Subject: Long-range camera quadcopter for our search teams

Hello,

We equip mountain search teams. They need a 7-inch FPV quadcopter, ready built, to look into valleys that they can't reach quickly and to carry a radio or a first-aid bag to someone. The bag hangs on a line that the team ties on. We expect to take 1,500 aircraft a year.

It must lift 1.5 kg besides its own battery. Without a load it should stay up for 30 minutes on the packs we already own: 6S, 4,000 mAh, about 600 g, with XT60 plugs. The aircraft itself should weigh no more than 650 g without the pack. With its propellers on and the pack off, it has to lie in our transport case, which is 480 x 430 x 80 mm inside.

The pilots fly by an analog picture on 5.8 GHz and steer on 868/915 MHz. Please use a standard 19 mm camera, a 2.5 W video transmitter with an SMA socket for our antennas, and boards on the usual 30.5 mm M3 square, so that we can buy spares anywhere. No propeller may show in a picture 100 degrees wide. The camera must tilt by hand from level to 40 degrees up.

It flies outdoors in dry weather, from -10 to +40 C. Crashes are normal. Whatever sticks out and breaks must be replaceable at a hut table with hex keys, without scrapping the rest of the frame.

Our budget is 200 euros an aircraft, built and tested, without pack and video antenna. Spares that crashes use up should be cheap too. How and where you have things made is up to you.

Regards,
Equipment purchasing

The designer's answer:

Places are in mm from the middle of the board stack: x right, y forward, z up from the floor.

**1. Lift for a 2.7 kg take-off**
Aircraft 0.635 kg, pack 0.6 kg and load 1.5 kg make 2.735 kg, or 26.8 N: 6.7 N a rotor. A three-bladed 178 mm propeller should give about 24 N at 22,000 rpm, an estimate still to be tested. Four give 96 N, 3.6 times the loaded weight, which leaves margin for gusts and steering.

**2. Keeping propellers out of the picture**
A square frame with a 309 mm motor diagonal is the obvious layout. With the camera at the nose, its front propellers would leave only 93 degrees clear. I therefore set the front motors wide, at (±121.5, 56), and sweep the rear arms back to (±113, -145). From the lens, the front discs now start about 56 degrees to either side at the worst tilt. The closest discs, front to rear, pass 201 - 178 = 23 mm apart. Over the discs the aircraft measures 421 x 379 mm.

**3. A frame that loses one arm at a time**
A one-piece frame plate has fewer screws, but one broken arm scraps it. Here four separate arms are clamped between a bottom and a middle plate, both 2.5 mm, by six M3 screws into press nuts. Post screws' heads sit in 5.6 mm holes in the arms and key them. Left and right arms are the same piece turned over, so there are only two spares.

**4. Cheap laminate, and its price in stiffness**
Carbon sheet is the stiff choice and costs several times as much. Aluminium has about twice phenolic's density. The 200 euro aim and cheap spares decide for phenolic laminate, which also lets radio waves through. The rear arm is the worst case:
- Stress at the root screw: 24 N x 120 mm / (9.2 x 6² / 6 mm³) = 52 MPa. The hole's notch about doubles that to 104 MPa, and phenolic sheet breaks at some 100 to 150 MPa in bending. Strength isn't shown: the chosen grade's fatigue strength at 40 C must be set against it before release, and the root widened or the arm made of carbon if it falls short.
- Bending, at 10 GPa: 24 x 120³ / (3 x 10,000 x 216) = 6.4 mm at full thrust, 1.8 mm in a loaded hover.

This is the design's weakest point. I keep the arms 6 mm thick so that carbon ones fit the same screws if the strength check or flight tests demand them.

**5. Four direct-drive rotors**
A gearbox would add mass and wear, so each propeller sits directly on an outrunner with a 28 x 8 mm stator, 1350 KV.
- Needed: 0.075 N m in a loaded hover (0.27 x 6.7 / 24), and 0.27 N m at full thrust (38 A x 7.1 mN m/A).
- Available: 0.15 N m steadily, 0.32 N m at peak. Full thrust is for bursts.
- An output limit of 77% holds the rotors to 22,000 rpm.
- Lift runs from the propeller nut through the shaft, end screw and washer into the lower of two 685 bearings. The O-ring only preloads them.

The steel ring behind the magnets is 1.4 mm thick so that it can carry their flux. Two propellers of each hand sit on the diagonals, so their torques cancel.

**6. Heat under the speed controller**
Each channel is sized for 60 A against 38 A. At 100 A in total the board loses about 25 W. Its faces and a finned sink shed about 0.4 W/K at 15 m/s, so it runs 25 / 0.4 = 62.5 K above the air: about 102 C on a 40 C day.

**7. Aiming and guarding the camera**
The camera pivots between two 6 mm aluminium cheeks joined by a brass bar. Wave washers under its screws hold the tilt by friction. The lens cap stops against the bar at 16 degrees down and against the top plate at 48 up. The cheeks stand 6 mm ahead of the level lens and take the knock.

**8. Room for boards, pack and antennas**
Posts of 30 mm leave 2.5 mm above the stack screws. The pack lies on rubber pads on the top plate under two 20 mm straps. The transmitter sits in the rear bay, and one tail holder carries the SMA socket and the receiver's dipole, away from camera and boards.

The load's line goes through an eye of 3 mm stainless rod under the middle plate, 5.5 mm behind the middle of the four rotors. Tied round the plates, the line could be cut by their edges and drop the bag. The eye hangs in the rear notch of the bottom plate and ends 0.65 mm above the floor, so without a line on it the aircraft stands level, and nothing has to fold away.

**9. Leads**
- Three 18 AWG leads run along each arm in a PVC channel.
- 12 AWG leads join the XT60 to the speed controller, with a 1,000 uF capacitor at their pads. The plug opens to the left between the front and rear discs, 23 mm clear of the nearest. The pack's own plug reaches about 20 mm farther out, which leaves 13 mm. Over the rear arm it would lie up to 16 mm inside a disc, and the hand that plugs in the pack would reach under a blade.
- An eight-way harness links the boards. The camera's wires have slack for the tilt, and the video coax has one turn of slack for its plug.

**How the pieces are made, for 1,500 aircraft a year**
- Plates and arms: routed from sheet. Window corners are rounded for the cutter.
- Posts and cage bar: turned from hexagon bar and tapped. The flats take a spanner.
- Cheeks: milled from 6061.
- Motor base and bell cap: turned from 7075, then milled. Faces that must run true are cut in one chucking.
- Rotor ring: turned from steel tube. Shaft: turned from 420 stainless, hardened, ground.
- Propellers: moulded in glass-filled nylon, which fills the 0.4 mm trailing edge. The bore is reamed.
- Tail holder: printed in PA12, which saves a mould for a shape full of struts.
- Wire channels and heat sink: cut from profile. Battery pads: die cut.
- Boards: placed and reflowed.
- Bought: wound stators, magnets, bearings, camera, radios, plugs, straps, load eyes and screws.

**Assembly**
1. Build the motors. Glue the magnets in unmagnetised, magnetise the bell, then balance it.
2. Press six nuts into the middle plate and fit the load eye, with a nut below the plate and a lock nut above it on each leg. Fit stack, transmitter and post screws from below, each with its nut or post.
3. Lay on the arms, add the bottom plate and tighten the root screws.
4. Fit motors, leads and channels.
5. Flash the speed controller before its heat sink covers the pads; seat it and solder the leads.
6. Add flight controller, transmitter, receiver, tail holder and camera cage.
7. Close the top plate; add pads and straps. Propellers go on last.

**Service:** to change an arm, take out the motor's four screws, the six root screws and the two lower cage screws. The motor stays on its leads. Holes in the bottom plate let a key reach the post and stack screws.

**Check against the brief**
- 1.5 kg load: to be tested; the estimated thrust is 3.6 times the loaded weight.
- 30 minutes: missed in a hover. 4 Ah / 11.7 A = 20.5 minutes to an empty pack, or 16 with a fifth left in it to spare the cells. An average of 180 W would empty the 89 Wh pack in just under 30, so slow forward flight has to take less and is to be tested. The hover has to come down to 0.8 x 4 Ah / 0.5 h = 6.4 A: propeller and winding must be worked out anew, perhaps for less top thrust, and tests must show whether 7-inch blades can do it.
- 650 g: not shown yet. The estimate is 635 g (pieces 592, leads 28, small parts on the boards 15), without the propellers' new fixing and the plug-in joints; to be weighed. Whatever goes over must come off other pieces.
- Case: met, 421 x 379 x 65 mm with the straps standing up, in 480 x 430 x 80 mm.
- Propellers outside 100 degrees: met, about 112 at the worst tilt.
- Tilt from level to 40 degrees: met, -16 to +48.
- Camera, radios and board pattern: met, with 19 mm between the cheeks, a 2.5 W transmitter on 5.8 GHz with an SMA socket, an 868/915 MHz receiver and M3 holes on a 30.5 mm square.
- Pack: 6S and XT60 are met. Its length, width and height are still to be asked of you, to check the seat and the 250 mm straps.
- -10 to +40 C: to be tested. The speed controller's 102 C holds only at 100 A in air that passes at 15 m/s.
- Repair with hex keys: met for the arms, whose wire channel is peeled off and stuck on again, for the camera and its cheeks, and for the SMA socket. Its nut needs an 8 mm spanner, so the spare is a tail holder with socket and pigtail already fitted: with the top plate off, the old one lifts off its posts, and its plug and the dipole come out by hand. A broken dipole is changed together with its receiver, which unplugs from the flight controller and peels off its tape. Missed for the propellers, whose nuts need an 8 mm spanner, and for the motors and the battery plug, whose leads are soldered. Propellers need a fixing for a hex key that can't work loose, motor and battery leads keyed plug-in joints, since swapped leads turn a motor backwards. This adds some cost and weight, and only 15 g are left.
- 200 euros and cheap spares: not costed. Prices for pieces, assembly, testing and each crash spare must be added up before release. Phenolic sheet, shared arm outlines and a printed tail holder serve it.

**Weak spots**
- Phenolic arms are soft. The rear ones are estimated to ring at about 34 Hz, which may disturb steering and picture. The strength check and flight tests decide whether carbon replaces them.
- In still air the speed controller overheats: full power on the bench is for seconds only, and on the ground the aircraft stays powered for two minutes at most. A temperature limit throttles the motors, but never below half thrust: a loaded hover takes 6.7 / 24 = 28%, and steering needs the rest. While the motors are disarmed, the flight controller turns down the transmitter.
- All four rotors at full thrust draw 117 A through a plug rated 60 A steady and 180 A peak. After a burst of tested length, the flight controller holds this to 60 A. That still gives about 96 x (60 / 117)^(2/3) = 61 N, 2.3 times the loaded weight.
- Blade pitch of about 95 mm at 22,000 rpm gives 35 m/s, so thrust fades near 125 km/h.
- The cheeks' edges can show at the sides of a picture 100 degrees wide, most of all with the camera tilted up. How far their fronts can be cut back without baring the lens is still to be worked out.
- There are no legs. The aircraft stands on its screw heads, and the load eye clears flat ground by only 0.65 mm. A line tied to the eye is thicker than that, so with a load on, the aircraft rocks a little on the ground.
- The pack's lead must be strapped in before flight, as a loose one could reach the propellers.
- The fingers that plug in the pack come down from above between two discs, close to the blades' tips. The motors must stay disarmed until the hand is away.

The model that follows still lacks the propeller and winding for a longer hover, the propellers' fixing for a hex key and the keyed joints. They hold up its release, as do the open check of the arms' strength and the missing costing. The temperature limit, the transmitter's low power and the 60 A limit are set and tried before the first flight.

design.py (build123d, millimetres) builds the pieces and their assembly, and ends with product, the parts list, where each made piece names the folder of its shop programs. Its other words: bodies: what moves as one, the first standing still; joins: how the copies of a body hold; joints: a tree, each at 0 in the pose drawn; holds_by: the pair that keeps a setting, or hand, or load; stops: copies that meet at the end of a range; cables: drawn only; order: each copy with the way it comes from, and how far; show: about six seconds of the product at work; along: threaded on before the wire is fixed; in_place: wound, tied or threaded where it sits; yearly: how many are made in a year; spec: the ratings, loads, sizes and flows of such a product; drives: what moves each axis; tools: tool points with their payload; balances: it walks, flies, swims or balances; tolerances: datums, sizes and fits that matter, by piece. Part 1 of 2:

FILE: design.py
"""Seven-inch long-range FPV quadcopter. x to the right, y forward, z up; the origin lies on the floor under the board stack."""
import math

from build123d import *


# ---- Fasteners
M2, M3, M5 = 2, 3, 5
M2_CLEAR, M3_CLEAR = 2.2, 3.2
BUTTON_D, BUTTON_H = 5.7, 1.65  # ISO 7380 M3
CAP_HEAD = {M2: (3.8, 1.5), 2.5: (4.5, 2), M3: (5.5, 2.5)}  # ISO 4762: head diameter, key
SPACER_D, SPACER_H = 6, 3
WAVE_WASHER = (M2_CLEAR, 5, 0.5)  # DIN 137 M2
NUT_AF, NUT_H, LOCK_NUT_H = 5.5, 2.4, 4  # ISO 4032 and ISO 10511 M3
PRESS_NUT_D, PRESS_NUT_H, PRESS_NUT_SUNK, PRESS_NUT_HOLE = 5.56, 1.5, 1.5, 4.25  # KF2-M3 broaching nut for laminate, and the hole that it asks for
KNURL_D, KNURL_ROOT_D, KNURL_L, KNURL_TEETH = 4.68, 4.2, 1, 16  # its teeth cut their own grooves, 0.2 deep, into the hole's wall

# ---- Levels
PLATE_T, ARM_T, POST_H, PAD_T = 2.5, 6, 30, 2
Z_BOTTOM = BUTTON_H
Z_ARM = Z_BOTTOM + PLATE_T
Z_MIDDLE = Z_ARM + ARM_T
Z_DECK = Z_MIDDLE + PLATE_T
Z_TOP = Z_DECK + POST_H
Z_PAD = Z_TOP + PLATE_T

# ---- Places on the right half of the frame
FRONT_MOTOR, FRONT_SWEEP = (121.5, 56), 10.3
REAR_MOTOR, REAR_SWEEP = (113, -145), -48
FRONT_ROOT, REAR_ROOT = (32.6, 40), (32.6, -55.8)
FRONT_CENTRE, REAR_CENTRE = (0, 34), (0, -30)
FRONT_POST, REAR_POST, TAIL_POST = (15.5, 36), (15.5, -36), (10, -121)
CAGE_SCREW = (12.5, 74.7)
STACK, SMALL_STACK = 30.5, 20  # the standard M3 and M2 squares of flight electronics
VTX_Y = -78
KEY_HOLE, HEAD_HOLE = 3, 5.6  # access for a hex key; seat of a cap screw's head

# ---- Plates: right halves as (x, y, corner radius), from the nose to the tail
FRONT_LOBE = [(40.5, 48, 3.5), (42.4, 41, 8), (41.5, 34, 3.5), (20.5, 30, 14)]
WAIST = [(20.5, 9.5, 2), (19, 7.5, 2), (19, -6.5, 2), (20.5, -8.5, 2), (20.5, -33.3, 9)]
REAR_LOBE = [(43, -58, 3.5), (39, -63.5, 8), (33, -66.5, 3.5)]
BOTTOM_OUTLINE = [(15.7, 78.5, 1.5), (15.7, 67, 3), (13.7, 64.5, 3), (13.7, 54, 3), (19.3, 44.4, 5), *FRONT_LOBE, *WAIST, *REAR_LOBE, (0, -31, 23)]
MIDDLE_OUTLINE = [(19.3, 44.4, 5), *FRONT_LOBE, *WAIST, *REAR_LOBE[:2], (35, -65.5, 3), (18.5, -69, 14), (17.3, -88, 4), (20, -92, 5), (20, -100, 10), (13.4, -121, 6),
                  (13.4, -124.6, 2.5), (6.8, -124.6, 1.5), (6, -122, 1)]
TOP_OUTLINE = [(0, 68.5, 16), (9.3, 72.5, 3.5), (9.3, 78.3, 1), (15.7, 78.3, 1), (15.7, 67.5, 3), (13.5, 64, 3), (13.5, 52, 3), (15.5, 48.5, 3), (15.5, 42, 2), (18.8, 39.5, 2), (18.8, 31.5, 2),
               (15.8, 28.5, 2), (15.8, -29, 2), (18.8, -32, 2), (18.8, -40, 2), (15.8, -43, 2), (15.8, -94, 3), (13.8, -98, 3), (13.8, -125, 2.5), (6.2, -125, 1.5), (6.2, -115.3, 6)]
WINDOW_R = 0.8  # corner radius that the 1.5 cutter leaves
CROSS_SIDE = [(9, 7.6, WINDOW_R), (4.1, 0, WINDOW_R), (9, -7.6, WINDOW_R)]
CROSS_FAN = [(0, 2.2, WINDOW_R), (4.9, 9.8, WINDOW_R), (0, 11.1, 8), (-4.9, 9.8, WINDOW_R)]
WEDGE = [(9, 0, WINDOW_R), (9, 11.4, WINDOW_R), (2.9, 1.5, WINDOW_R)]
WEDGE_OFF = 14  # from the middle of a cross of windows
BIG_FAN = [(0, 0, WINDOW_R), (5.9, 9.2, WINDOW_R), (0, 11, 9), (-5.9, 9.2, WINDOW_R)]
NOSE_WEDGE_Y, NOSE_HOLE_Y, NOSE_HOLE_D, NOSE_PINS, NOSE_SLOT_R, NOSE_SLOT_ARC = 62.2, 55.3, 9.4, 18, 8, 44
WEB_WINDOW = [(19.8, -52.8, 1.5), (28.8, -62.2, 1.5), (19.8, -68, 1.5)]
LEAD_HOLE_Y, LEAD_HOLE = -50, (10, 6)
TIE_SLOTS, TIE_SLOT_Y, TIE_SLOT_L, SLOT_W = 12, -110, 12, 1.8
SPARE_HOLES = (30, 48)
TAIL_WINDOW_Y = -108

# ---- Battery pads, about the middle of their cross of windows
PAD_Y, PAD_PITCH = 30, 80
PAD_OUTLINE = [(0, 16.5, 3.5), (6.5, 26.3, 2.5), (12, 25.3, 3), (12, -44.5, 3), (0, -63.5, 4)]
PAD_BIG_FAN_Y, PAD_WEDGE_Y, PAD_FAN_Y = -37.6, -43.5, -57.3

# ---- Arms, about the motor's axis with x outward
MOTOR_CIRCLE, MOTOR_RELIEF = 19, 7.6  # four M3 on a 19 circle
MOTOR_PAD = [(-19.5, 5.8, 14), (-8.3, 12.4, 6), (0, 10.7, 16), (7.6, 12.9, 6), (17, 7.4, 25), (30.4, 3.9, 4.2)]
PAD_WINDOW = [(11.3, 4.9, 2), (11.3, -4.9, 2), (23, 0, 2)]
ARM_GAP = 0.3  # between left and right arm
FRONT_ARM_ROOT = [(31, 33.4, 20), (20, 27, 6), (ARM_GAP / 2, 27, 1), (ARM_GAP / 2, 41, 1), (19.5, 43.8, 10)]
REAR_ARM_ROOT = [(12, -42.8, 15), (ARM_GAP / 2, -39.5, 1), (ARM_GAP / 2, -23.5, 1), (12.5, -24.6, 6)]
CHANNEL_W, CHANNEL_H, CHANNEL_WALL = 9.2, 3.7, 0.6
FRONT_CHANNEL, REAR_CHANNEL = (-76, -26), (-105, -41)
SLEEVE, SLEEVE_W, SLEEVE_H, SLEEVE_WALL = (-24, -15.5), 8.2, 3.5, 0.5

# ---- Posts
POST_AF, POST_THREAD, POST_DRILLED = 5, 7, 9  # six-sided, so that a gripper or spanner takes the screws' torque

# ---- Load eye: a U of 3 mm rod under the middle plate, in the rear notch of the bottom plate
LOAD_EYE_LEG, LOAD_EYE_BEND, LOAD_EYE_FLOOR = (9, -50), 5, 0.65  # its right leg; what it clears the floor by
LOAD_EYE_Z, LOAD_EYE_TOP = LOAD_EYE_FLOOR + M3 / 2, Z_DECK + LOCK_NUT_H + 0.5

# ---- Motor 2808, 1350 KV; z from the arm's top
BELL_D, SEAT_Z, SHAFT_TOP = 33.4, 24, 39.5
BASE_T, BASE_HUB_D, BASE_LOBE_D = 4, 16, 6
TUBE_D, TUBE_TOP, LEDGE_D = 13, 17, 14
BEARING_BORE, BEARING_D, BEARING_W, RACE_IN, RACE_OUT = 5, 11, 5, 6.9, 7.2  # 685
ORING_BORE, ORING_CORD, ORING_SQUEEZED = 5, 1, 0.8  # under the shaft's collar; it only preloads the bearings
SHIM = (5, 7, 0.3)  # picked from 0.1 to 0.6 in steps of 0.05, so that the O-ring's room is 0.8 whatever the bearings' widths
BEARING_SEAT = BEARING_D - 0.004  # the middle of 11 K6; at its tightest and at -10 C it takes under 5 um of the bearing's radial clearance
LAND_D, LAND_H, RELIEF_D, RELIEF_CONE = 9.5, 1.5, 11.6, 0.5  # the lower bearing passes the relief freely; the preload keeps both outer rings on the land
UPPER_BEARING_Z = TUBE_TOP - ORING_SQUEEZED - SHIM[2] - BEARING_W
LOWER_BEARING_Z = UPPER_BEARING_Z - LAND_H - BEARING_W
STATOR_D, STATOR_Z, STATOR_H, YOKE_D, TEETH, TOOTH_W, SHOE_T, SLOT_MOUTH = 28, 9, 8, 16, 12, 2.2, 0.8, 1.5  # the teeth carry 1.7 T
COIL_OVER, COIL_TURNS, COIL_IN, COIL_PITCH = 2, 5, 8.2, 0.94
LEAD_HOLDER, LEAD_HOLDER_W, LEAD_HOLDER_Z = (-11.5, -7), 8.8, 0.3  # nests between two lobes of the base and so turns the leads to the arm
AIR_GAP, MAGNETS, MAGNET_T, MAGNET_W, MAGNET_Z, MAGNET_H = 0.2, 14, 1.1, 4.5, 8.5, 9
RING_Z, RING_TOP, RING_EDGE, RING_LEAD_IN, BOND_LINE, SLOT_PLAY = 7, 19, 0.2, 0.6, 0.04, 0.1
RING_BORE = STATOR_D + 2 * (AIR_GAP + MAGNET_T)  # leaves 1.4 of steel behind the magnets, which returns their flux at under 1.7 T
PASTE_W, PASTE_T = 4, 1  # a dab of balancing paste under the magnets, wherever the balancing machine asks for it
CAP_SPIGOT_Z, CAP_ROOM_D, CAP_WEB_Z, CAP_RIM_Z, CAP_TOP, CAP_BEVEL, CAP_HUB_D, SEAT_D, SEAT_FOOT_D = 13.5, 28.6, 20.5, 21.3, 22.5, 1.2, 12, 12, 14
SPOKES, SPOKE_W, VENT_IN, VENT_OUT, VENT_R = 3, 4.4, 7.2, 14, 2.2
SHAFT_D, SHAFT_SEAT_D, COLLAR_D, COLLAR_H, SHAFT_END = 4.99, 5.5, 6.6, 1, LOWER_BEARING_Z
SHAFT_PRESS = 0.012  # holds 2.7 N m at 113 MPa of hoop stress in the cap's hub; retaining compound locks it and seals the bare bore against rain
PILOT_TOP, SHAFT_THREAD_Z, SHAFT_HOLLOW_D, SHAFT_HOLLOW_L = 28.5, 30, 2, 8
END_SCREW, END_SCREW_L, END_THREAD, END_DRILLED, END_WASHER = 2.5, 5, 5.5, 7, (2.7, 6.5, 0.5)  # the washer takes the lift straight into the lower bearing's inner ring
CHAMFER = 0.3

# ---- Propeller 7 x 4 x 3, of glass-filled nylon, which fills its thin edges
BLADES, HUB_D, HUB_H, HUB_BORE = 3, 13.6, 7.5, 5  # reamed H7 for the 5 mm shaft's ground pilot, which centres it within 0.015
HUB_CORES, HUB_CORE_CIRCLE, HUB_CORE_D, HUB_CORE_H = 6, 9.4, 1.8, 5.5
HUB_DRAFT = 0.7  # each way from the parting line at half height
LEADING_EDGE, TRAILING_EDGE = 0.7, 0.4  # thickness of the rounded edges
ROOT_EDGE, ROOT_FILLET = (1.6, 1, 0.5), 0.8  # both edges swell over the innermost sections, and the blade blends into the hub all round
# radius, leading edge y and z, trailing edge y and z, thickness
BLADE = [(4, 4.7, 5.6, -4.3, 1.8, 3.2), (9, 6.9, 6.1, -6.3, 1.1, 2.8), (15, 8.6, 6.7, -7.8, 0.2, 2.3), (23, 9, 6.7, -8.5, -0.4, 2.1), (33, 8.9, 6.7, -8.8, -0.4, 1.9), (45, 8.3, 6.4, -8.7, 0.7, 1.7),
         (57, 7.1, 6, -7.9, 2.1, 1.6), (68, 5.4, 5.5, -6.5, 2.9, 1.4), (78, 3.6, 5, -4.9, 3.5, 1.2), (84, 2.6, 4.7, -3.8, 3.7, 1.1), (87, 2.4, 4.6, -2.7, 3.9, 1.1), (89, 2.4, 4.6, 0.3, 4.4, 1.1)]
CAMBER, AEROFOIL = 0.035, [(0, 0), (0.1, 0.65), (0.35, 1), (0.7, 0.65), (1, 0)]  # share of the chord, share of the thickness over that of the edges
PROP_NUT_AF, PROP_NUT_FLANGE, PROP_NUT_H = 8, 11.4, 7.1  # DIN 6926 M5

# ---- Camera cage; the cheek's outline as (y, z, corner radius)
CAMERA_W, CHEEK_T, CHEEK_WEB = 19, 6, 3  # the 19 mm micro camera seat
CAMERA_PIVOT, CAMERA_TILT, CAMERA_RANGE = (63, 23.5), 20, (-36, 28.5)
CHEEK_HEEL, CHEEK_SUNK, SEAT_PLAY = 66, 0.5, 0.1  # each cheek stands in a seat of the bottom plate, which places and turns it
Z_CHEEK = Z_ARM - CHEEK_SUNK
CHEEK_OUTLINE = [(CHEEK_HEEL, Z_CHEEK, CHAMFER), (85, Z_CHEEK, 3), (91, 14, 6), (91, 34, 8), (84, Z_PAD, 2), (80, Z_PAD, 0.5), (80, Z_TOP, 1.6), (CHEEK_HEEL, Z_TOP, 1), (56, 29, 5), (56, 18, 5),
                 (CHEEK_HEEL, Z_ARM + 0.7, 1.6)]
CHEEK_SEAT = [(8, CHEEK_HEEL - SEAT_PLAY), (18, CHEEK_HEEL - SEAT_PLAY), (18, 81), (CAMERA_W / 2 - SEAT_PLAY, 81), (CAMERA_W / 2 - SEAT_PLAY, 70.5), (7.7, 70.5)]  # its corners run out into the air
CHEEK_WINDOW = [(70, 14.5, 2.5), (85.5, 13.5, 3), (86.5, 33.5, 3), (70, 32.5, 2.5)]
CHEEK_STEP_Y, CHEEK_NOSE_Y, CHEEK_THREAD, CHEEK_DRILLED = 69, 89.3, 7, 8
BAR_AT, BAR_AF, BAR_THREAD, BAR_DRILLED, BAR_HEAD_D, BAR_HEAD_SUNK = (82, 8.5), 4, 5, 6.5, 4.3, 1.5
CAMERA_BACK, CAMERA_FRONT, LENS_D, LENS_END, LENS_CAP_L, LENS_CAP_WALL, CAMERA_THREAD = -6, 6, 13.6, 21, 9.5, 0.6, 3.5

# ---- Board stack, mostly
BOARD_T, BOARD_HOLE, BOARD_R, STACK_SCREW_L = 1.6, 4, 3.2, 30
GROMMET_D, GROMMET_FLANGE = 5.6, 3  # as the lock nuts squeeze it, from 8 mm free length
GROMMET_H = 2 * GROMMET_FLANGE + BOARD_T
Z_ESC = Z_DECK + NUT_H + SPACER_H + GROMMET_FLANGE
Z_FC = Z_ESC + GROMMET_H
ESC_W, ESC_FRONT, ESC_REAR, ESC_TAB, FC_W = 41, 21, -27, (7, -31.5), 37
PHASE_PAD_X, PHASE_PAD_YS = 19.6, (10, 6, 2)
BATTERY_PAD, BATTERY_LAND = (3.8, -27.3), (5, 7.6)  # 2.6 mm of masked board between plus and minus
SOLDER_D, SOLDER_H, BATTERY_SOLDER = 3.2, 3.6, (4.6, 7, 4.6)
CAPACITOR_D, CAPACITOR_L, CAPACITOR_Y, CAPACITOR_LEG, CAPACITOR_PITCH = 10, 20, -34, 0.8, 5
TAPE_T, CAPACITOR_TAPE_Y = 1, -42
Z_CAPACITOR = Z_DECK + 0.7 * TAPE_T + CAPACITOR_D / 2  # bedded in foam tape, so that its legs carry no weight
SINK_W, SINK_L, SINK_BASE, SINK_FINS, SINK_FIN_T, SINK_FIN_H = 35, 23, 1.2, 13, 0.9, 4.3  # under the speed controller, between the stack's nuts, its fins in the line of flight
THERMAL_PAD, THERMAL_PAD_X = (8, 22, 2), 13.5  # one on each row of low-side transistors, which sink 1 mm into it
Z_SINK = Z_ESC - THERMAL_PAD[2]
SOCKET_L, SOCKET_H, PLUG_OUT, PLUG_H, PIN_PITCH = 4.25, 2.9, 1.5, 2, 1  # JST SH, side entry
GRIP = 0.04  # by which a plug or cap is tight
# socket: ways, x, y of its mouth, the way that it opens
ESC_SOCKET, FC_SOCKET, CAMERA_SOCKET, VTX_SOCKET, RX_SOCKET = (8, 0, 20.5, 1), (8, 0, 18, 1), (3, 0, 18, 1), (6, 6.5, -18, -1), (4, -5, -18, -1)

# ---- Radios
VTX_W, VTX_L, VTX_H, VTX_EAR_D, VTX_EAR_T, VTX_FINS, VTX_SOCKET_X, VTX_SOCKET_Z = 21, 36, 10, 6.6, 1.6, 6, 6, 4
Z_VTX = Z_DECK + NUT_H
RX_SIZE, RX_Y = (11, 18, 3.2), -111

# ---- Tail
SLEEVE_D, SLEEVE_BORE, SLEEVE_LEAD_IN, HOLDER_PLAY = 8.1, 6.1, 0.4, 0.15
SMA_AT, SMA_LEAN, SMA_PLATE_T = (-131, 32), 35, 2.4
SMA_PLATE = [(12.5, 11.5, 1), (5.5, -7.8, 3)]
SMA_RIB, SMA_RIB_W, SMA_RIB_H = ((9.6, 9.5), (5.6, -4)), 1.6, 2
SMA_KEY_AF, SMA_KEY_WALL, SMA_KEY_H = 8.3, 1.5, 1.6  # a six-sided seat keeps the socket from turning with its antenna
SMA_THREAD, SMA_HOLE, SMA_AF, SMA_L, SMA_NUT_H, SMA_WASHER = 6.35, 6.6, 8, 11, 1.8, (6.5, 9, 0.5)  # SMA bulkhead jack, 1/4-36
EYE_AT, EYE_D, EYE_W, EYE_BORE, EYE_MOUTH, STRUT = (16, -149.6, 17.5), 8, 4.4, 3.7, 3.2, 2.6  # the eyes squeeze the dipole's rubber bar by 0.3
DIPOLE_BAR, DIPOLE_D, DIPOLE_HUB_D, DIPOLE_STEM, WHIP_D, WHIP_CAP_D, WHIP_CAP_L = 19.5, 4, 6, 11.5, 1.5, 3, 12
DIPOLE_BOSS = [(2.9, -3.3, 0.5), (1.5, 3, 0.5)]
LEFT_WHIP, RIGHT_WHIP = [(-33, 0.4), (-49.5, 4), (-65, 8.4)], [(36.5, 0.2), (49.5, -1.8), (64, -5)]

# ---- Battery plug, XT60; x toward its mouth
XT60_W, XT60_H, XT60_L, XT60_WALL, XT60_PITCH, XT60_PIN, SHEATH_L, SHEATH_W, SHEATH_H = 15.8, 8.2, 14.5, 0.7, 7.2, 3.5, 11, 13.6, 7.6
XT60_RIM, XT60_RIM_L, XT60_PANEL, XT60_TONGUE = 0.3, 1.6, (3.2, 10, 0.2), [(4.5, 0), (2.5, -1.5)]
XT60_AT = (-32, -46.5, 26.5)  # its stiff leads carry it out to the left, between the propellers' discs

# ---- Straps: the middle line of the webbing as (x, height, bend radius), from the buckle round to the fold
STRAP_W, STRAP_T, BUCKLE_WIRE, BUCKLE_SPAN = 20, 1.5, 2, 4.8
SEAM_IN, SEAM_W, SEAM_DEEP = 1.5, 0.6, 0.25
REAR_STRAP = [(20, -7.5, 25), (-6, 0, 25), (-23.7, 0, 8), (-23.7, 14.5, 8), (-6, 20.5, 25), (22, 18.5, 26), (37, 2, 25), (51, -18.5, 0)]
FRONT_STRAP = [(8, 0, 25), (-31.6, 0, 16), (-31.6, 26, 16), (-16, 36.5, 18), (16, 36.5, 14), (25.5, 25, 20), (30.5, 5, 0)]
REAR_TAB_X, FRONT_TAB_X, REAR_FOLD, FRONT_FOLD = -11, -24, 17, 3
REAR_STRAP_Y, FRONT_STRAP_AT, FRONT_STRAP_LEAN = -56, (25.5, Z_TOP - 10.4), 54

# ---- Wires
PHASE_WIRE, BATTERY_WIRE, SIGNAL_WIRE, COAX, FINE_COAX = 2.2, 4.2, 0.8, 1.8, 1.1  # 18, 12 and 28 AWG; RG178; 1.13 coaxial
PHASE_PITCH, PHASE_Z, PHASE_LANE, COAX_BEND = 2.3, 1.85, 8.6, 9
PHASE_FLARE = [(2.5, -29), (3, -23.7), (0, -19.5)]  # how far out, and where

UP = (Align.CENTER, Align.CENTER, Align.MIN)
DOWN = (Align.CENTER, Align.CENTER, Align.MAX)


# ---- Geometry helpers
def bends(corners, closed=True):
    """For each corner (point, radius): where its arc starts, its middle and where it ends."""
    out = []
    for k, (at, radius) in enumerate(corners):
        if not radius or not closed and k in (0, len(corners) - 1):
            out.append((at, at, at))
            continue
        back, ahead = ((corners[(k + step) % len(corners)][0] - at).normalized() for step in (-1, 1))
        half = math.radians(back.get_angle(ahead)) / 2
        reach = radius / math.tan(half)
        out.append((at + back * reach, at + (back + ahead).normalized() * (radius / math.sin(half) - radius), at + ahead * reach))
    return out


def outline(corners):
    """A sketch of straight lines and arcs from corners (x, y, radius)."""
    arcs = bends([(Vector(x, y), radius) for x, y, radius in corners])
    with BuildSketch(mode=Mode.PRIVATE) as sketch:
        with BuildLine():
            for (start, middle, end), following in zip(arcs, arcs[1:] + arcs[:1]):
                if (end - start).length > 1e-6:
                    ThreePointArc(start, middle, end)
                if (following[0] - end).length > 1e-6:
                    Line(end, following[0])
        make_face()
    return sketch.sketch


def both_halves(half):
    """The corners of a right half and of its mirror image."""
    return half + [(-x, y, radius) for x, y, radius in reversed(half) if x]


def shifted(corners, y, flip_x=1, flip_y=1):
    return [(a * flip_x, y + b * flip_y, radius) for a, b, radius in corners]


def pair(point):
    return [point, (-point[0], point[1])]


def square(side, y=0):
    return [(a * side / 2, y + b * side / 2) for b in (1, -1) for a in (-1, 1)]


def wedges(y, way):
    return [shifted(WEDGE, y, side, way) for side in (1, -1)]


def cross(y):
    """Four windows that leave an X of material, and a pair of wedges ahead of them."""
    return [shifted(CROSS_SIDE, y, side) for side in (1, -1)] + [shifted(CROSS_FAN, y, 1, way) for way in (1, -1)] + wedges(y + WEDGE_OFF, 1)


def pad_windows(y):
    return [*cross(y), *wedges(y - WEDGE_OFF, -1), shifted(BIG_FAN, y + PAD_BIG_FAN_Y), *wedges(y + PAD_WEDGE_Y, 1), shifted(CROSS_FAN, y + PAD_FAN_Y)]


def on_arm(point, motor, sweep):
    """A place on the frame, seen from an arm's motor."""
    local = (Vector(*point[:2]) - Vector(*motor)).rotate(Axis.Z, -sweep)
    return (local.X, local.Y, *point[2:])


ROOT_SCREWS = [*pair(FRONT_ROOT), *pair(REAR_ROOT), FRONT_CENTRE, REAR_CENTRE]
ARM_POSTS = [*pair(FRONT_POST), *pair(REAR_POST)]
POSTS = ARM_POSTS + pair(TAIL_POST)
TOP_SCREWS = POSTS + pair(CAGE_SCREW)
MOTOR_HOLES = square(MOTOR_CIRCLE / math.sqrt(2))


def cheek_seats():
    with BuildSketch(mode=Mode.PRIVATE) as seats:
        for side in (1, -1):
            add(outline([(side * x, y, WINDOW_R) for x, y in CHEEK_SEAT][::side]))
    return seats.sketch


def make_bottom_plate():
    with BuildPart() as plate:
        with BuildSketch():
            add(outline(both_halves(BOTTOM_OUTLINE)))
            for window in cross(0) + wedges(NOSE_WEDGE_Y, 1):
                add(outline(window), mode=Mode.SUBTRACT)
            with Locations((0, NOSE_HOLE_Y)):
                Circle(NOSE_HOLE_D / 2, mode=Mode.SUBTRACT)
            for turn in (0, 180):
                with BuildLine(mode=Mode.PRIVATE):
                    arc = CenterArc((0, NOSE_HOLE_Y), NOSE_SLOT_R, turn - NOSE_SLOT_ARC / 2, NOSE_SLOT_ARC)
                SlotArc(arc, SLOT_W, mode=Mode.SUBTRACT)
        extrude(amount=PLATE_T)
        extrude(Pos(0, 0, PLATE_T) * cheek_seats(), amount=CHEEK_SUNK, dir=(0, 0, -1), mode=Mode.SUBTRACT)
        with Locations(ROOT_SCREWS + pair(CAGE_SCREW)):
            Hole(M3_CLEAR / 2)
        with Locations(ARM_POSTS):
            Hole(KEY_HOLE / 2)
        with Locations(square(STACK)):
            Hole(HEAD_HOLE / 2)
        with Locations([(0, NOSE_HOLE_Y + way * NOSE_PINS / 2) for way in (1, -1)]):
            Hole(M2_CLEAR / 2)
    return plate.part


def make_middle_plate():
    with BuildPart() as plate:
        with BuildSketch():
            add(outline(both_halves(MIDDLE_OUTLINE)))
            for window in cross(0) + cross(VTX_Y) + wedges(VTX_Y - WEDGE_OFF, -1) + [shifted(WEB_WINDOW, 0, side) for side in (1, -1)]:
                add(outline(window), mode=Mode.SUBTRACT)
            with Locations((0, LEAD_HOLE_Y)):
                SlotOverall(*LEAD_HOLE, mode=Mode.SUBTRACT)
            with Locations(pair((TIE_SLOTS / 2, TIE_SLOT_Y))):
                SlotOverall(TIE_SLOT_L, SLOT_W, rotation=90, mode=Mode.SUBTRACT)
        extrude(amount=PLATE_T)
        with Locations(ROOT_SCREWS):
            Hole(PRESS_NUT_HOLE / 2)
        with Locations(POSTS + square(STACK) + square(STACK, VTX_Y) + pair(LOAD_EYE_LEG)):
            Hole(M3_CLEAR / 2)
        with Locations(square(SMALL_STACK, VTX_Y)):
            Hole(M2_CLEAR / 2)
        with Locations((0, VTX_Y)), GridLocations(*SPARE_HOLES, 2, 2):
            Hole(M2_CLEAR / 2)
    return plate.part


def make_top_plate():
    with BuildPart() as plate:
        with BuildSketch():
            add(outline(both_halves(TOP_OUTLINE)))
            for window in pad_windows(PAD_Y) + pad_windows(PAD_Y - PAD_PITCH) + [shifted(CROSS_SIDE, TAIL_WINDOW_Y, side) for side in (1, -1)]:
                add(outline(window), mode=Mode.SUBTRACT)
        extrude(amount=PLATE_T)
        with Locations(TOP_SCREWS):
            Hole(M3_CLEAR / 2)
    return plate.part


def arm(motor, sweep, root, root_screw, post, centre_screw):
    with BuildPart() as part:
        with BuildSketch():
            add(outline(MOTOR_PAD + shifted(MOTOR_PAD[::-1], 0, 1, -1) + [on_arm(corner, motor, sweep) for corner in root]))
            add(outline(PAD_WINDOW), mode=Mode.SUBTRACT)
        extrude(amount=ARM_T)
        Hole(MOTOR_RELIEF / 2)
        with Locations(MOTOR_HOLES + [on_arm(screw, motor, sweep) for screw in (root_screw, centre_screw)]):
            Hole(M3_CLEAR / 2)
        with Locations(on_arm(post, motor, sweep)):
            Hole(HEAD_HOLE / 2)  # the post screw's head keys the arm
    return part.part


def make_front_arm():
    return arm(FRONT_MOTOR, FRONT_SWEEP, FRONT_ARM_ROOT, FRONT_ROOT, FRONT_POST, FRONT_CENTRE)


def make_rear_arm():
    return arm(REAR_MOTOR, REAR_SWEEP, REAR_ARM_ROOT, REAR_ROOT, REAR_POST, REAR_CENTRE)


def make_battery_pad():
    with BuildPart() as pad:
        with BuildSketch():
            add(outline(both_halves(PAD_OUTLINE)))
            for window in pad_windows(0):
                add(outline(window), mode=Mode.SUBTRACT)
        extrude(amount=PAD_T)
    return pad.part


def standoff(across, length, d, pitch, tapped, drilled):
    """Six-sided bar with its corners chamfered, countersunk and tapped at both ends."""
    with BuildPart() as bar:
        with BuildSketch():
            RegularPolygon(across / 2, 6, major_radius=False)
        extrude(amount=length)
        add(turned([(0, 0), (across / 2, 0), (across / 2 + 1, 1), (across / 2 + 1, length - 1), (across / 2, length), (0, length)]), mode=Mode.INTERSECT)
        for end in (Plane.XY.offset(length), Plane.XY.rotated((180, 0, 0))):
            with Locations(end):
                CounterSinkHole(d / 2, d / 2 + CHAMFER, tapped, 90)
                Hole((d - pitch) / 2, drilled)
    return bar.part


def make_post():
    return standoff(POST_AF, POST_H, M3, 0.5, POST_THREAD, POST_DRILLED)


def make_load_eye():
    """Its legs point up; z = 0 is the floor."""
    leg = LOAD_EYE_LEG[0]
    with BuildPart() as eye:
        with BuildLine(Plane.XZ):
            FilletPolyline((-leg, LOAD_EYE_TOP), (-leg, LOAD_EYE_Z), (leg, LOAD_EYE_Z), (leg, LOAD_EYE_TOP), radius=LOAD_EYE_BEND)
        with BuildSketch(Plane((-leg, 0, LOAD_EYE_TOP), z_dir=(0, 0, -1))):
            Circle(M3 / 2)
        sweep()
    return eye.part


def channel_section(inset):
    w, h, bevel = CHANNEL_W / 2 - inset, CHANNEL_H - inset, 0.9 - inset / 2
    return [(-w, inset), (w, inset), (w, h - bevel), (w - bevel, h), (bevel - w, h), (-w, h - bevel)]


def wire_channel(span):
    with BuildPart() as channel:
        with BuildSketch(Plane.YZ):
            Polygon(*channel_section(0), align=None)
            Polygon(*channel_section(CHANNEL_WALL), align=None, mode=Mode.SUBTRACT)
        extrude(amount=span[1] - span[0])
    return channel.part


def make_front_wire_channel():
    return wire_channel(FRONT_CHANNEL)


def make_rear_wire_channel():
    return wire_channel(REAR_CHANNEL)


# ---- Camera cage
def make_right_cheek():
    """Stands on its inner face: x is the frame's y, y the frame's z."""
    with BuildPart() as cheek:
        with BuildSketch():
            add(outline(CHEEK_OUTLINE))
            add(outline(CHEEK_WINDOW), mode=Mode.SUBTRACT)
        extrude(amount=CHEEK_T)
        for step_y, align in ((CHEEK_STEP_Y, Align.MAX), (CHEEK_NOSE_Y, Align.MIN)):
            with Locations((step_y, CAMERA_PIVOT[1], CHEEK_WEB)):
                Box(POST_H, 2 * POST_H, CHEEK_T, align=(align, Align.CENTER, Align.MIN), mode=Mode.SUBTRACT)
        with Locations(CAMERA_PIVOT):
            Hole(M2_CLEAR / 2)
        with Locations((*BAR_AT, CHEEK_T)):
            CounterBoreHole(M2_CLEAR / 2, BAR_HEAD_D / 2, BAR_HEAD_SUNK)
        for level, way in ((Z_TOP, 1), (Z_CHEEK, -1)):
            with Locations(Plane((CAGE_SCREW[1], level, CAGE_SCREW[0] - CAMERA_W / 2), z_dir=(0, way, 0))):
                Hole(M3 / 2, CHEEK_THREAD)
                Hole((M3 - 0.5) / 2, CHEEK_DRILLED)
    return cheek.part


def make_left_cheek():
    with BuildPart() as cheek:
        add(make_right_cheek())
        mirror(about=Plane.YZ, mode=Mode.REPLACE)
    return cheek.part


def make_cage_bar():
    return standoff(BAR_AF, CAMERA_W, M2, 0.4, BAR_THREAD, BAR_DRILLED)


def make_camera():
    """About its pivot, looking along y."""
    with BuildPart() as camera:
        with BuildSketch(Plane.XZ.offset(-CAMERA_FRONT)):
            RectangleRounded(CAMERA_W, CAMERA_W, 2)
        extrude(amount=CAMERA_FRONT - CAMERA_BACK)
        chamfer(camera.faces().sort_by(Axis.Y)[-1].edges(), 1.5)
        with BuildSketch(Plane.XY):
            Polygon((0, CAMERA_FRONT), (0, LENS_END), (LENS_D / 2 - 0.6, LENS_END), (LENS_D / 2, LENS_END - 0.6), (LENS_D / 2, CAMERA_FRONT + 4), (6, CAMERA_FRONT + 3), (6, CAMERA_FRONT + 1.5),
                    (7.2, CAMERA_FRONT + 1.5), (7.2, CAMERA_FRONT), align=None)  # M12 lens and its lock ring
        revolve(axis=Axis.Y)
        for side in (1, -1):
            with Locations(Plane((side * CAMERA_W / 2, 0, 0), z_dir=(side, 0, 0))):
                Hole(M2 / 2, CAMERA_THREAD)
        with Locations(Plane((0, CAMERA_BACK, -4), x_dir=(1, 0, 0), z_dir=(0, -1, 0))):
            Box(plug_width(CAMERA_SOCKET[0]), PLUG_H, SOCKET_L - 1, align=DOWN, mode=Mode.SUBTRACT)
    return camera.part


def make_lens_cap():
    outer, start = LENS_D / 2 + LENS_CAP_WALL, LENS_END + LENS_CAP_WALL - LENS_CAP_L
    with BuildPart() as cap:
        with BuildSketch(Plane.XY):
            Polygon((0, LENS_END), (0, LENS_END + LENS_CAP_WALL), (outer - CHAMFER, LENS_END + LENS_CAP_WALL), (outer, LENS_END + CHAMFER), (outer, start + 0.8), (outer + 0.8, start + 0.8),
                    (outer + 0.8, start), ((LENS_D - GRIP) / 2, start), ((LENS_D - GRIP) / 2, LENS_END), align=None)
        revolve(axis=Axis.Y)
    return cap.part


# ---- Motor
def turned(profile):
    """A solid of revolution about z from (radius, z) points."""
    with BuildPart(mode=Mode.PRIVATE) as part:
        with BuildSketch(Plane.XZ):
            Polygon(*profile, align=None)
        revolve(axis=Axis.Z)
    return part.part


def base_outline():
    with BuildSketch(mode=Mode.PRIVATE) as sketch:
        Circle(BASE_HUB_D / 2)
        for turn in (45, -45):
            SlotCenterToCenter(MOTOR_CIRCLE, BASE_LOBE_D, rotation=turn)
        fillet([v for v in sketch.vertices() if abs(math.hypot(v.X, v.Y) - BASE_HUB_D / 2) < 0.01 and abs(v.Y) > 0.01], 2.2)
    return sketch.sketch


def make_motor_base():
    seat, land, relief = BEARING_SEAT / 2, LAND_D / 2, RELIEF_D / 2
    with BuildPart() as base:
        add(turned([(relief, 0), (LEDGE_D / 2, 0), (LEDGE_D / 2, STATOR_Z), (TUBE_D / 2, STATOR_Z), (TUBE_D / 2, TUBE_TOP - CHAMFER), (TUBE_D / 2 - CHAMFER, TUBE_TOP), (seat + CHAMFER, TUBE_TOP),
                    (seat, TUBE_TOP - CHAMFER), (seat, UPPER_BEARING_Z), (land, UPPER_BEARING_Z), (land, LOWER_BEARING_Z + BEARING_W), (seat, LOWER_BEARING_Z + BEARING_W), (seat, LOWER_BEARING_Z),
                    (relief, LOWER_BEARING_Z - RELIEF_CONE)]))
        with BuildSketch():
            add(base_outline())
            Circle(TUBE_D / 2, mode=Mode.SUBTRACT)
        extrude(amount=BASE_T)
        with Locations(MOTOR_HOLES):
            Hole(M3 / 2)
    return base.part


def make_stator_core():
    with BuildPart() as core:
        with BuildSketch(Plane.XY.offset(STATOR_Z)):
            Circle(STATOR_D / 2)
            Circle(STATOR_D / 2 - SHOE_T, mode=Mode.SUBTRACT)
            with PolarLocations(STATOR_D / 2, TEETH, 180 / TEETH):
                Rectangle(3 * SHOE_T, SLOT_MOUTH, mode=Mode.SUBTRACT)
            with PolarLocations(0, TEETH):
                Rectangle((STATOR_D - SHOE_T) / 2, TOOTH_W, align=(Align.MIN, Align.CENTER))
            Circle(YOKE_D / 2)
            Circle(TUBE_D / 2 + BOND_LINE / 2, mode=Mode.SUBTRACT)
        extrude(amount=STATOR_H)
    return core.part


def make_stator_winding():
    with BuildPart(mode=Mode.PRIVATE) as coil:
        for turn in range(COIL_TURNS):
            start = COIL_IN + turn * COIL_PITCH
            with BuildSketch(Plane.YZ.offset(start)), Locations((0, STATOR_Z + STATOR_H / 2)):
                SlotOverall(STATOR_H + 2 * COIL_OVER - turn % 2 * 0.8, start * 0.46, rotation=90)
                Rectangle(TOOTH_W, STATOR_H, mode=Mode.SUBTRACT)
            extrude(amount=COIL_PITCH)
    with BuildPart() as winding:
        with PolarLocations(0, TEETH):
            add(coil.part)
        with BuildSketch(Plane.XY.offset(STATOR_Z - COIL_OVER + 0.5)):  # the links from coil to coil
            Circle(COIL_IN + 0.6)
            Circle(COIL_IN - 0.6, mode=Mode.SUBTRACT)
        extrude(amount=1)
    return winding.part


def make_stator_lead_holder():
    with BuildPart() as holder:
        with BuildSketch(Plane.XY.offset(LEAD_HOLDER_Z)):
            with Locations((LEAD_HOLDER[0], 0)):
                RectangleRounded(LEAD_HOLDER[1] - LEAD_HOLDER[0], LEAD_HOLDER_W, 0.8, align=(Align.MIN, Align.CENTER))
            add(offset(base_outline(), SLOT_PLAY, mode=Mode.PRIVATE), mode=Mode.SUBTRACT)
        extrude(amount=STATOR_Z - COIL_OVER - LEAD_HOLDER_Z)
    return holder.part


def make_bearing_inner_ring():
    with BuildPart() as ring:
        Cylinder(RACE_IN / 2, BEARING_W, align=UP)
        Hole(BEARING_BORE / 2)
    return ring.part


def make_bearing_outer_ring():
    with BuildPart() as ring:
        Cylinder(BEARING_D / 2, BEARING_W, align=UP)
        chamfer(ring.edges().filter_by(GeomType.CIRCLE), CHAMFER)
        Hole(RACE_OUT / 2)
    return ring.part


def make_rotor_ring():
    outer, inner, edge = BELL_D / 2, RING_BORE / 2, RING_EDGE
    with BuildPart() as ring:
        add(turned([(inner, RING_Z + RING_LEAD_IN), (inner + CHAMFER, RING_Z), (outer - edge, RING_Z), (outer, RING_Z + edge), (outer, RING_TOP - edge), (outer - edge, RING_TOP), (inner + CHAMFER, RING_TOP), (inner, RING_TOP - CHAMFER)]))
    return ring.part


def make_magnet():
    with BuildPart() as magnet:
        with BuildSketch(Plane.XY.offset(MAGNET_Z)):
            Circle(RING_BORE / 2 - BOND_LINE / 2)
            Circle(STATOR_D / 2 + AIR_GAP, mode=Mode.SUBTRACT)
            Rectangle(BELL_D, MAGNET_W, align=(Align.MIN, Align.CENTER), mode=Mode.INTERSECT)
        extrude(amount=MAGNET_H)
        chamfer(magnet.edges().filter_by(Axis.X), CHAMFER)
    return magnet.part


def make_balancing_paste():
    with BuildPart() as paste:
        with BuildSketch(Plane.XY.offset(RING_Z + RING_LEAD_IN)):
            Circle(RING_BORE / 2)
            Circle(RING_BORE / 2 - PASTE_T, mode=Mode.SUBTRACT)
            Rectangle(BELL_D, PASTE_W, align=(Align.MIN, Align.CENTER), mode=Mode.INTERSECT)
        extrude(amount=MAGNET_Z - RING_Z - RING_LEAD_IN)
    return paste.part


def bell_vents():
    with BuildSketch(mode=Mode.PRIVATE) as vents:
        Circle(VENT_OUT)
        Circle(VENT_IN, mode=Mode.SUBTRACT)
        with PolarLocations(0, SPOKES):
            Rectangle(BELL_D, SPOKE_W, align=(Align.MIN, Align.CENTER), mode=Mode.SUBTRACT)
        fillet(vents.vertices(), VENT_R)
    return vents.sketch


def make_bell_cap():
    rim, spigot, bore, hub_z = BELL_D / 2, RING_BORE / 2 - BOND_LINE / 2, SHAFT_SEAT_D / 2, TUBE_TOP + COLLAR_H
    with BuildPart() as cap:
        add(turned([(bore, hub_z), (CAP_HUB_D / 2, hub_z), (CAP_HUB_D / 2, CAP_WEB_Z), (CAP_ROOM_D / 2, CAP_WEB_Z), (CAP_ROOM_D / 2, CAP_SPIGOT_Z), (spigot, CAP_SPIGOT_Z), (spigot, RING_TOP), (rim, RING_TOP),
                    (rim, CAP_RIM_Z), (rim - CAP_BEVEL, CAP_TOP), (SEAT_FOOT_D / 2, CAP_TOP), (SEAT_D / 2, SEAT_Z), (bore, SEAT_Z)]))
        extrude(bell_vents(), amount=SEAT_Z, mode=Mode.SUBTRACT)
        with PolarLocations(RING_BORE / 2, MAGNETS):  # slots that hold each magnet upright over 4 mm and carry its torque
            Box(2 * (MAGNET_T + 0.5), MAGNET_W + SLOT_PLAY, MAGNET_Z + MAGNET_H, align=UP, mode=Mode.SUBTRACT)
    return cap.part


def make_motor_shaft():
    journal, seat, collar, stud = SHAFT_D / 2, (SHAFT_SEAT_D + SHAFT_PRESS) / 2, COLLAR_D / 2, M5 / 2
    seat_top = SEAT_Z - CHAMFER
    with BuildPart() as shaft:
        add(turned([(0, SHAFT_END), (journal - CHAMFER, SHAFT_END), (journal, SHAFT_END + CHAMFER), (journal, TUBE_TOP), (collar, TUBE_TOP), (collar, TUBE_TOP + COLLAR_H), (seat, TUBE_TOP + COLLAR_H),
                    (seat, seat_top - 2 * CHAMFER), (journal, seat_top), (journal, PILOT_TOP), (stud, PILOT_TOP), (stud, SHAFT_TOP - 0.5), (stud - 0.5, SHAFT_TOP), (0, SHAFT_TOP)]))
        with Locations((0, 0, SHAFT_TOP)):
            Hole(SHAFT_HOLLOW_D / 2, SHAFT_HOLLOW_L)
        with Locations(Plane((0, 0, SHAFT_END), z_dir=(0, 0, -1))):
            Hole(END_SCREW / 2, END_THREAD)
            Hole((END_SCREW - 0.45) / 2, END_DRILLED)
    return shaft.part


def make_lead_sleeve():
    with BuildPart() as sleeve:
        with BuildSketch(Plane.YZ), Locations((0, SLEEVE_H / 2)):
            RectangleRounded(SLEEVE_W, SLEEVE_H, 1.5)
            RectangleRounded(SLEEVE_W - 2 * SLEEVE_WALL, SLEEVE_H - 2 * SLEEVE_WALL, 1, mode=Mode.SUBTRACT)
        extrude(amount=SLEEVE[1] - SLEEVE[0])
    return sleeve.part


# ---- Propellers
def blade_edges(row):
    """Thickness of a section's leading and trailing edge."""
    swell = dict(zip(BLADE, ROOT_EDGE)).get(row, 0)
    return max(LEADING_EDGE, swell), max(TRAILING_EDGE, swell)


def camber_line(row, hand, lift=0):
    """Points from the leading to the trailing edge: on the mean line, or with lift 1 and -1 on the upper and lower face."""
    radius, lead_y, lead_z, trail_y, trail_z, thickness = row
    leading, trailing = blade_edges(row)
    points, lead_y, trail_y = [], lead_y - leading / 2, trail_y + trailing / 2
    for share, full in AEROFOIL:
        mean = lead_z + (trail_z - lead_z) * share + 4 * CAMBER * (lead_y - trail_y) * share * (1 - share)
        edge = leading + (trailing - leading) * share
        points.append(Vector(radius, hand * (lead_y + (trail_y - lead_y) * share), mean + lift * (edge + full * (thickness - edge)) / 2))
    return points


def blade_section(row, hand):
    upper, lower = camber_line(row, hand, 1), camber_line(row, hand, -1)
    top, bottom = (Edge.make_spline(face, parameters=[share for share, _ in AEROFOIL]) for face in (upper, lower))
    lead, trail = (Edge.make_spline([upper[k], (upper[k] + lower[k]) / 2 + Vector(0, hand * way * edge / 2), lower[k]], tangents=[top % end * -way, bottom % end * way])
                   for (k, end, way), edge in zip(((0, 0, 1), (-1, 1, -1)), blade_edges(row)))
    return Face(Wire([top, trail, bottom, lead]))


def propeller(hand):
    with BuildPart(mode=Mode.PRIVATE) as blade:
        loft([blade_section(row, hand) for row in BLADE])
    with BuildPart() as prop:
        outer, bore, draft = HUB_D / 2, HUB_BORE / 2, HUB_H / 2 * math.tan(math.radians(HUB_DRAFT))
        add(turned([(bore + CHAMFER, 0), (outer - draft, 0), (outer, HUB_H / 2), (outer - draft, HUB_H), (bore, HUB_H), (bore, CHAMFER)]), rotation=(0, 0, 180))
        with PolarLocations(0, BLADES):
            add(blade.part)
        fillet([edge for edge in prop.edges().filter_by(GeomType.BSPLINE) if math.hypot((edge @ 0.5).X, (edge @ 0.5).Y) < outer + ROOT_FILLET], ROOT_FILLET)
        with BuildSketch(), PolarLocations(HUB_CORE_CIRCLE / 2, HUB_CORES, 180 / HUB_CORES):
            Circle(HUB_CORE_D / 2)
        extrude(amount=HUB_CORE_H, taper=HUB_DRAFT, mode=Mode.SUBTRACT)
    return prop.part


def make_propeller_ccw():
    return propeller(1)


def make_propeller_cw():
    return propeller(-1)


def make_propeller_nut():
    with BuildPart() as nut:
        with BuildSketch():
            RegularPolygon(PROP_NUT_AF / 2, 6, major_radius=False)
        extrude(amount=4.8)
        add(turned([(0, 0), (PROP_NUT_FLANGE / 2, 0), (PROP_NUT_FLANGE / 2, 0.9), (3.85, 1.7), (3.85, PROP_NUT_H - 0.6), (3.25, PROP_NUT_H), (0, PROP_NUT_H)]))
        Hole(M5 / 2)
    return nut.part


# ---- Tail
SMA_PLANE = Plane((0, *SMA_AT), x_dir=(1, 0, 0), z_dir=(0, -math.cos(math.radians(SMA_LEAN)), math.sin(math.radians(SMA_LEAN))))

def make_tail_holder():
    eye_x, eye_y, eye_z = EYE_AT
    low, high = Z_DECK + HOLDER_PLAY, Z_TOP - HOLDER_PLAY
    with BuildPart() as holder:
        with Locations((*TAIL_POST, low)):
            Cylinder(SLEEVE_D / 2, high - low, align=UP)
        foot = (SMA_PLANE * Pos(SMA_PLATE[1][0] - 1, SMA_PLATE[1][1] + 1.8, -SMA_PLATE_T / 2)).position
        for start, end, depth in (((TAIL_POST[0] + 2, TAIL_POST[1] - 1.5, high - 3.5), (eye_x, eye_y + 2, eye_z + 1.8), STRUT + 1), ((TAIL_POST[0] + 1.5, TAIL_POST[1] - 2.8, low + 1.9), (eye_x, eye_y + 2, eye_z - 1), STRUT + 0.6),
                                  (foot, (eye_x - 0.6, eye_y + 2.5, eye_z + 0.5), STRUT)):
            run = Vector(end) - Vector(start)
            with BuildSketch(Plane(start, x_dir=run.cross(Vector(0, 0, 1)), z_dir=run)):
                RectangleRounded(STRUT, depth, 0.6)
            extrude(amount=run.length)
        with BuildSketch(Plane.YZ.offset(eye_x)), Locations((eye_y, eye_z)):
            Circle(EYE_D / 2)
        extrude(amount=EYE_W / 2, both=True)
        with BuildSketch(SMA_PLANE.offset(-SMA_PLATE_T)):
            SlotCenterPoint((Vector(SMA_RIB[0]) + Vector(SMA_RIB[1])) / 2, SMA_RIB[0], SMA_RIB_W)
        extrude(amount=SMA_PLATE_T + SMA_RIB_H)
        mirror(about=Plane.YZ)
        with BuildSketch(SMA_PLANE):
            add(outline(both_halves(SMA_PLATE)))
        extrude(amount=-SMA_PLATE_T)
        for across, mode in ((SMA_KEY_AF + 2 * SMA_KEY_WALL, Mode.ADD), (SMA_KEY_AF, Mode.SUBTRACT)):
            with BuildSketch(SMA_PLANE.offset(-SMA_PLATE_T)):
                RegularPolygon(across / 2, 6, major_radius=False)
            extrude(amount=-SMA_KEY_H, mode=mode)
        with Locations(SMA_PLANE):
            Cylinder(SMA_HOLE / 2, 2 * SMA_PLATE_T + 1, mode=Mode.SUBTRACT)
            with Locations((0, 7.6)):
                Cylinder(1.8, 2 * SMA_PLATE_T + 1, mode=Mode.SUBTRACT)  # for a second antenna's stem
        with Locations(Plane.XY.offset(low).location * FLIP), Locations(pair((TAIL_POST[0], -TAIL_POST[1]))):
            CounterSinkHole(SLEEVE_BORE / 2, SLEEVE_BORE / 2 + SLEEVE_LEAD_IN, POST_H, 90)
        with BuildSketch(Plane.YZ), Locations((eye_y, eye_z)):
            Circle(EYE_BORE / 2)
            lips = [(0, EYE_MOUTH / 2), (-EYE_BORE / 2, EYE_MOUTH / 2), (-EYE_D / 2 - 0.5, DIPOLE_D / 2 + CHAMFER)]
            Polygon(*lips, *[(y, -z) for y, z in lips[::-1]], align=None)
        extrude(amount=2 * eye_x, both=True, mode=Mode.SUBTRACT)
    return holder.part


def make_sma_socket():
    """z = 0 is the face that bears on the back of the holder's plate."""
    with BuildPart() as socket:
        with BuildSketch():
            RegularPolygon(SMA_AF / 2, 6, major_radius=False)
        extrude(amount=-2)
        add(turned([(0, -8), (1.6, -8), (1.6, -3.5), (2.6, -3.5), (2.6, -1), (SMA_THREAD / 2, -1), (SMA_THREAD / 2, SMA_L), (2.7, SMA_L + 0.4), (2.7, SMA_L + 2), (2.3, SMA_L + 2), (2.3, SMA_L), (0.5, SMA_L), (0.5, SMA_L - 2), (0, SMA_L - 2)]))
    return socket.part


def make_sma_nut():
    with BuildPart() as nut:
        with BuildSketch():
            RegularPolygon(SMA_AF / 2, 6, major_radius=False)
        extrude(amount=SMA_NUT_H)
        Hole(SMA_THREAD / 2)
    return nut.part


def make_dipole():
    neck, hub = EYE_AT[0] - EYE_W / 2 - 0.2, DIPOLE_HUB_D / 2
    with BuildPart() as dipole:
        with BuildSketch():
            add(outline([(-DIPOLE_BAR, 0, 0), (DIPOLE_BAR, 0, 0), (DIPOLE_BAR, 1.4, 0), (DIPOLE_BAR - 0.8, DIPOLE_D / 2, 0), (neck, DIPOLE_D / 2, 0), (neck, 2.3, 0), (0, hub, 30), (-neck, 2.3, 0), (-neck, DIPOLE_D / 2, 0),
                         (0.8 - DIPOLE_BAR, DIPOLE_D / 2, 0), (-DIPOLE_BAR, 1.4, 0)]))
        revolve(axis=Axis.X)
        with BuildSketch():
            add(outline([(0, -hub - 0.3, 0), (2.8, -hub - 0.3, 0.5), (5.5, 1.5, 1), (2.1, 3.5, 4), (1.6, DIPOLE_STEM, 0.6), (0, DIPOLE_STEM, 0)]))
            mirror(about=Plane.YZ)
        extrude(amount=DIPOLE_D / 2, both=True)
        extrude(outline(both_halves(DIPOLE_BOSS)), amount=hub + 0.2, both=True)
        for side, whip in ((-1, LEFT_WHIP), (1, RIGHT_WHIP)):
            heading = (Vector(whip[-1]) - Vector(whip[-2])).normalized()
            with BuildLine() as path:
                Spline((side * (DIPOLE_BAR - 1), 0), *whip, tangents=((side, 0), heading))
            with BuildSketch(Plane(path.line @ 0, z_dir=(side, 0, 0))):
                Circle(WHIP_D / 2)
            sweep()
            with BuildSketch(Plane(Vector(whip[-1]), x_dir=heading, z_dir=(0, 0, 1))):
                add(outline([(-0.5, 0, 0), (WHIP_CAP_L, 0, 0), (WHIP_CAP_L, WHIP_CAP_D / 2, 1), (-0.5, WHIP_CAP_D / 2 - CHAMFER, 0)]))
            revolve(axis=Axis(Vector(whip[-1]), heading))
    return dipole.part


# ---- Electronics
def make_esc_board():
    with BuildPart() as board:
        with BuildSketch():
            add(outline(both_halves([(ESC_W / 2, ESC_FRONT, BOARD_R), (ESC_W / 2, ESC_REAR, BOARD_R), (ESC_TAB[0], ESC_REAR, 1), (*ESC_TAB, 1)])))
        extrude(amount=BOARD_T)
        with Locations(square(STACK)):
            Hole(BOARD_HOLE / 2)
    return board.part


def heat_sink_section():
    """The extruded comb as (z, x): its back lies at z = 0 and the fins hang down."""
    pitch, corners = (SINK_W - SINK_FIN_T) / (SINK_FINS - 1), []
    for k in range(SINK_FINS):
        left = k * pitch - SINK_W / 2
        corners += [(-SINK_BASE, left), (-SINK_BASE - SINK_FIN_H, left), (-SINK_BASE - SINK_FIN_H, left + SINK_FIN_T), (-SINK_BASE, left + SINK_FIN_T)]
    return [(0, -SINK_W / 2), *corners[1:-1], (0, SINK_W / 2)]


def make_esc_heat_sink():
    with BuildPart() as sink:
        with BuildSketch(Plane.ZX):
            Polygon(*heat_sink_section(), align=None)
        extrude(amount=SINK_L / 2, both=True)
    return sink.part


def make_thermal_pad():
    with BuildPart() as pad:
        Box(*THERMAL_PAD, align=UP)
    return pad.part


def make_flight_controller_board():
    with BuildPart() as board:
        with BuildSketch():
            RectangleRounded(FC_W, FC_W, BOARD_R)
        extrude(amount=BOARD_T)
        with Locations(square(STACK)):
            Hole(BOARD_HOLE / 2)
    return board.part


def make_grommet():
    outer, neck, bore = GROMMET_D / 2, BOARD_HOLE / 2, M3 / 2
    with BuildPart() as grommet:
        add(turned([(bore, 0), (outer - CHAMFER, 0), (outer, CHAMFER), (outer, GROMMET_FLANGE), (neck, GROMMET_FLANGE), (neck, GROMMET_H - GROMMET_FLANGE), (outer, GROMMET_H - GROMMET_FLANGE),
                    (outer, GROMMET_H - CHAMFER), (outer - CHAMFER, GROMMET_H), (bore, GROMMET_H)]))
    return grommet.part


def make_solder_joint():
    with BuildPart() as joint:
        Cylinder(SOLDER_D / 2, SOLDER_H, align=UP)
        fillet(joint.edges().group_by(Axis.Z)[-1], SOLDER_D / 2 - 0.1)
    return joint.part


def make_battery_solder_joint():
    width, length, height = BATTERY_SOLDER
    with BuildPart() as joint:
        with BuildSketch():
            SlotOverall(length, width, rotation=90)
        extrude(amount=height)
        fillet(joint.edges().group_by(Axis.Z)[-1], width / 2 - 0.1)
    return joint.part


def make_capacitor():
    """Lies along y; its legs reach forward to the battery pads."""
    with BuildPart() as can:
        with BuildSketch():
            add(outline([(0, 0, 0), (CAPACITOR_D / 2, 0, 0.6), (CAPACITOR_D / 2, -1.6, 0), (CAPACITOR_D / 2 - 0.5, -2.3, 0.6), (CAPACITOR_D / 2, -3, 0), (CAPACITOR_D / 2, -CAPACITOR_L, 0.6), (0, -CAPACITOR_L, 0)]))
        revolve(axis=Axis.Y)
        rise = Z_ESC - CAPACITOR_LEG / 2 - Z_CAPACITOR
        for x, _ in pair((CAPACITOR_PITCH / 2, 0)):
            with BuildLine(Plane.YZ.offset(x)):
                FilletPolyline((0, 0), (2, 0), (2 + rise, rise), (BATTERY_PAD[1] - CAPACITOR_Y, rise), radius=1.5)
            with BuildSketch(Plane.XZ), Locations((x, 0)):
                Circle(CAPACITOR_LEG / 2)
            sweep()
    return can.part


def plug_width(ways):
    return ways * PIN_PITCH + 1


def make_socket(ways):
    """Stands on z = 0, its mouth at y = 0 opens toward +y."""
    with BuildPart() as socket:
        Box(plug_width(ways) + 1, SOCKET_L, SOCKET_H, align=(Align.CENTER, Align.MAX, Align.MIN))
        with Locations((0, 0, SOCKET_H / 2)):
            Box(plug_width(ways), SOCKET_L - 1, PLUG_H, align=(Align.CENTER, Align.MAX, Align.CENTER), mode=Mode.SUBTRACT)
    return socket.part


def make_plug(ways):
    """About the middle of its socket's mouth."""
    with BuildPart() as plug:
        Box(plug_width(ways) + GRIP, SOCKET_L - 1, PLUG_H, align=(Align.CENTER, Align.MAX, Align.CENTER))
        Box(plug_width(ways) + 1, PLUG_OUT, PLUG_H + 0.6, align=(Align.CENTER, Align.MIN, Align.CENTER))
    return plug.part


def make_video_transmitter():
    with BuildPart() as vtx:
        with BuildSketch():
            RectangleRounded(VTX_W, VTX_L, 2)
        extrude(amount=VTX_H)
        with BuildSketch():
            with GridLocations(0, STACK, 1, 2):
                SlotCenterToCenter(STACK, VTX_EAR_D)
            Rectangle(STACK + VTX_EAR_D, STACK)
        extrude(amount=VTX_EAR_T)
        with Locations((0, 0, VTX_H)), GridLocations(VTX_W / (VTX_FINS + 1), 0, VTX_FINS, 1):
            Box(2, VTX_L, 3.5, align=DOWN, mode=Mode.SUBTRACT)
        with Locations(square(STACK)):
            Hole(M3_CLEAR / 2)
        with Locations((VTX_SOCKET_X, VTX_L / 2, VTX_SOCKET_Z)):
            Box(plug_width(VTX_SOCKET[0]), SOCKET_L - 1, PLUG_H, align=(Align.CENTER, Align.MAX, Align.CENTER), mode=Mode.SUBTRACT)
        with Locations(Plane((0, -VTX_L / 2, VTX_SOCKET_Z), z_dir=(0, -1, 0))):
            Hole(1.5, 3)  # MMCX socket
    return vtx.part


def make_mmcx_plug():
    with BuildPart() as plug:
        add(turned([(0, -3), (1.5 + GRIP / 2, -3), (1.5 + GRIP / 2, 0), (2, 0), (2, 4), (1.4, 4), (1.4, 8), (0, 8)]))
    return plug.part


def make_receiver():
    with BuildPart() as receiver:
        Box(*RX_SIZE, align=UP)
        fillet(receiver.edges().filter_by(Axis.Y), 0.8)
    return receiver.part


def make_foam_tape():
    with BuildPart() as tape:
        Box(RX_SIZE[0] - 2, RX_SIZE[1] - 2, TAPE_T, align=UP)
    return tape.part


def xt60_section(inset):
    """The keyed outline: two corners are cut off on the minus side."""
    w, h = XT60_W / 2 - inset, XT60_H / 2 - inset
    return outline([(w, h, 0.5), (2.6 - w, h, 0.5), (-w, h - 2.4, 0.5), (-w, 2.4 - h, 0.5), (2.6 - w, -h, 0.5), (w, -h, 0.5)])
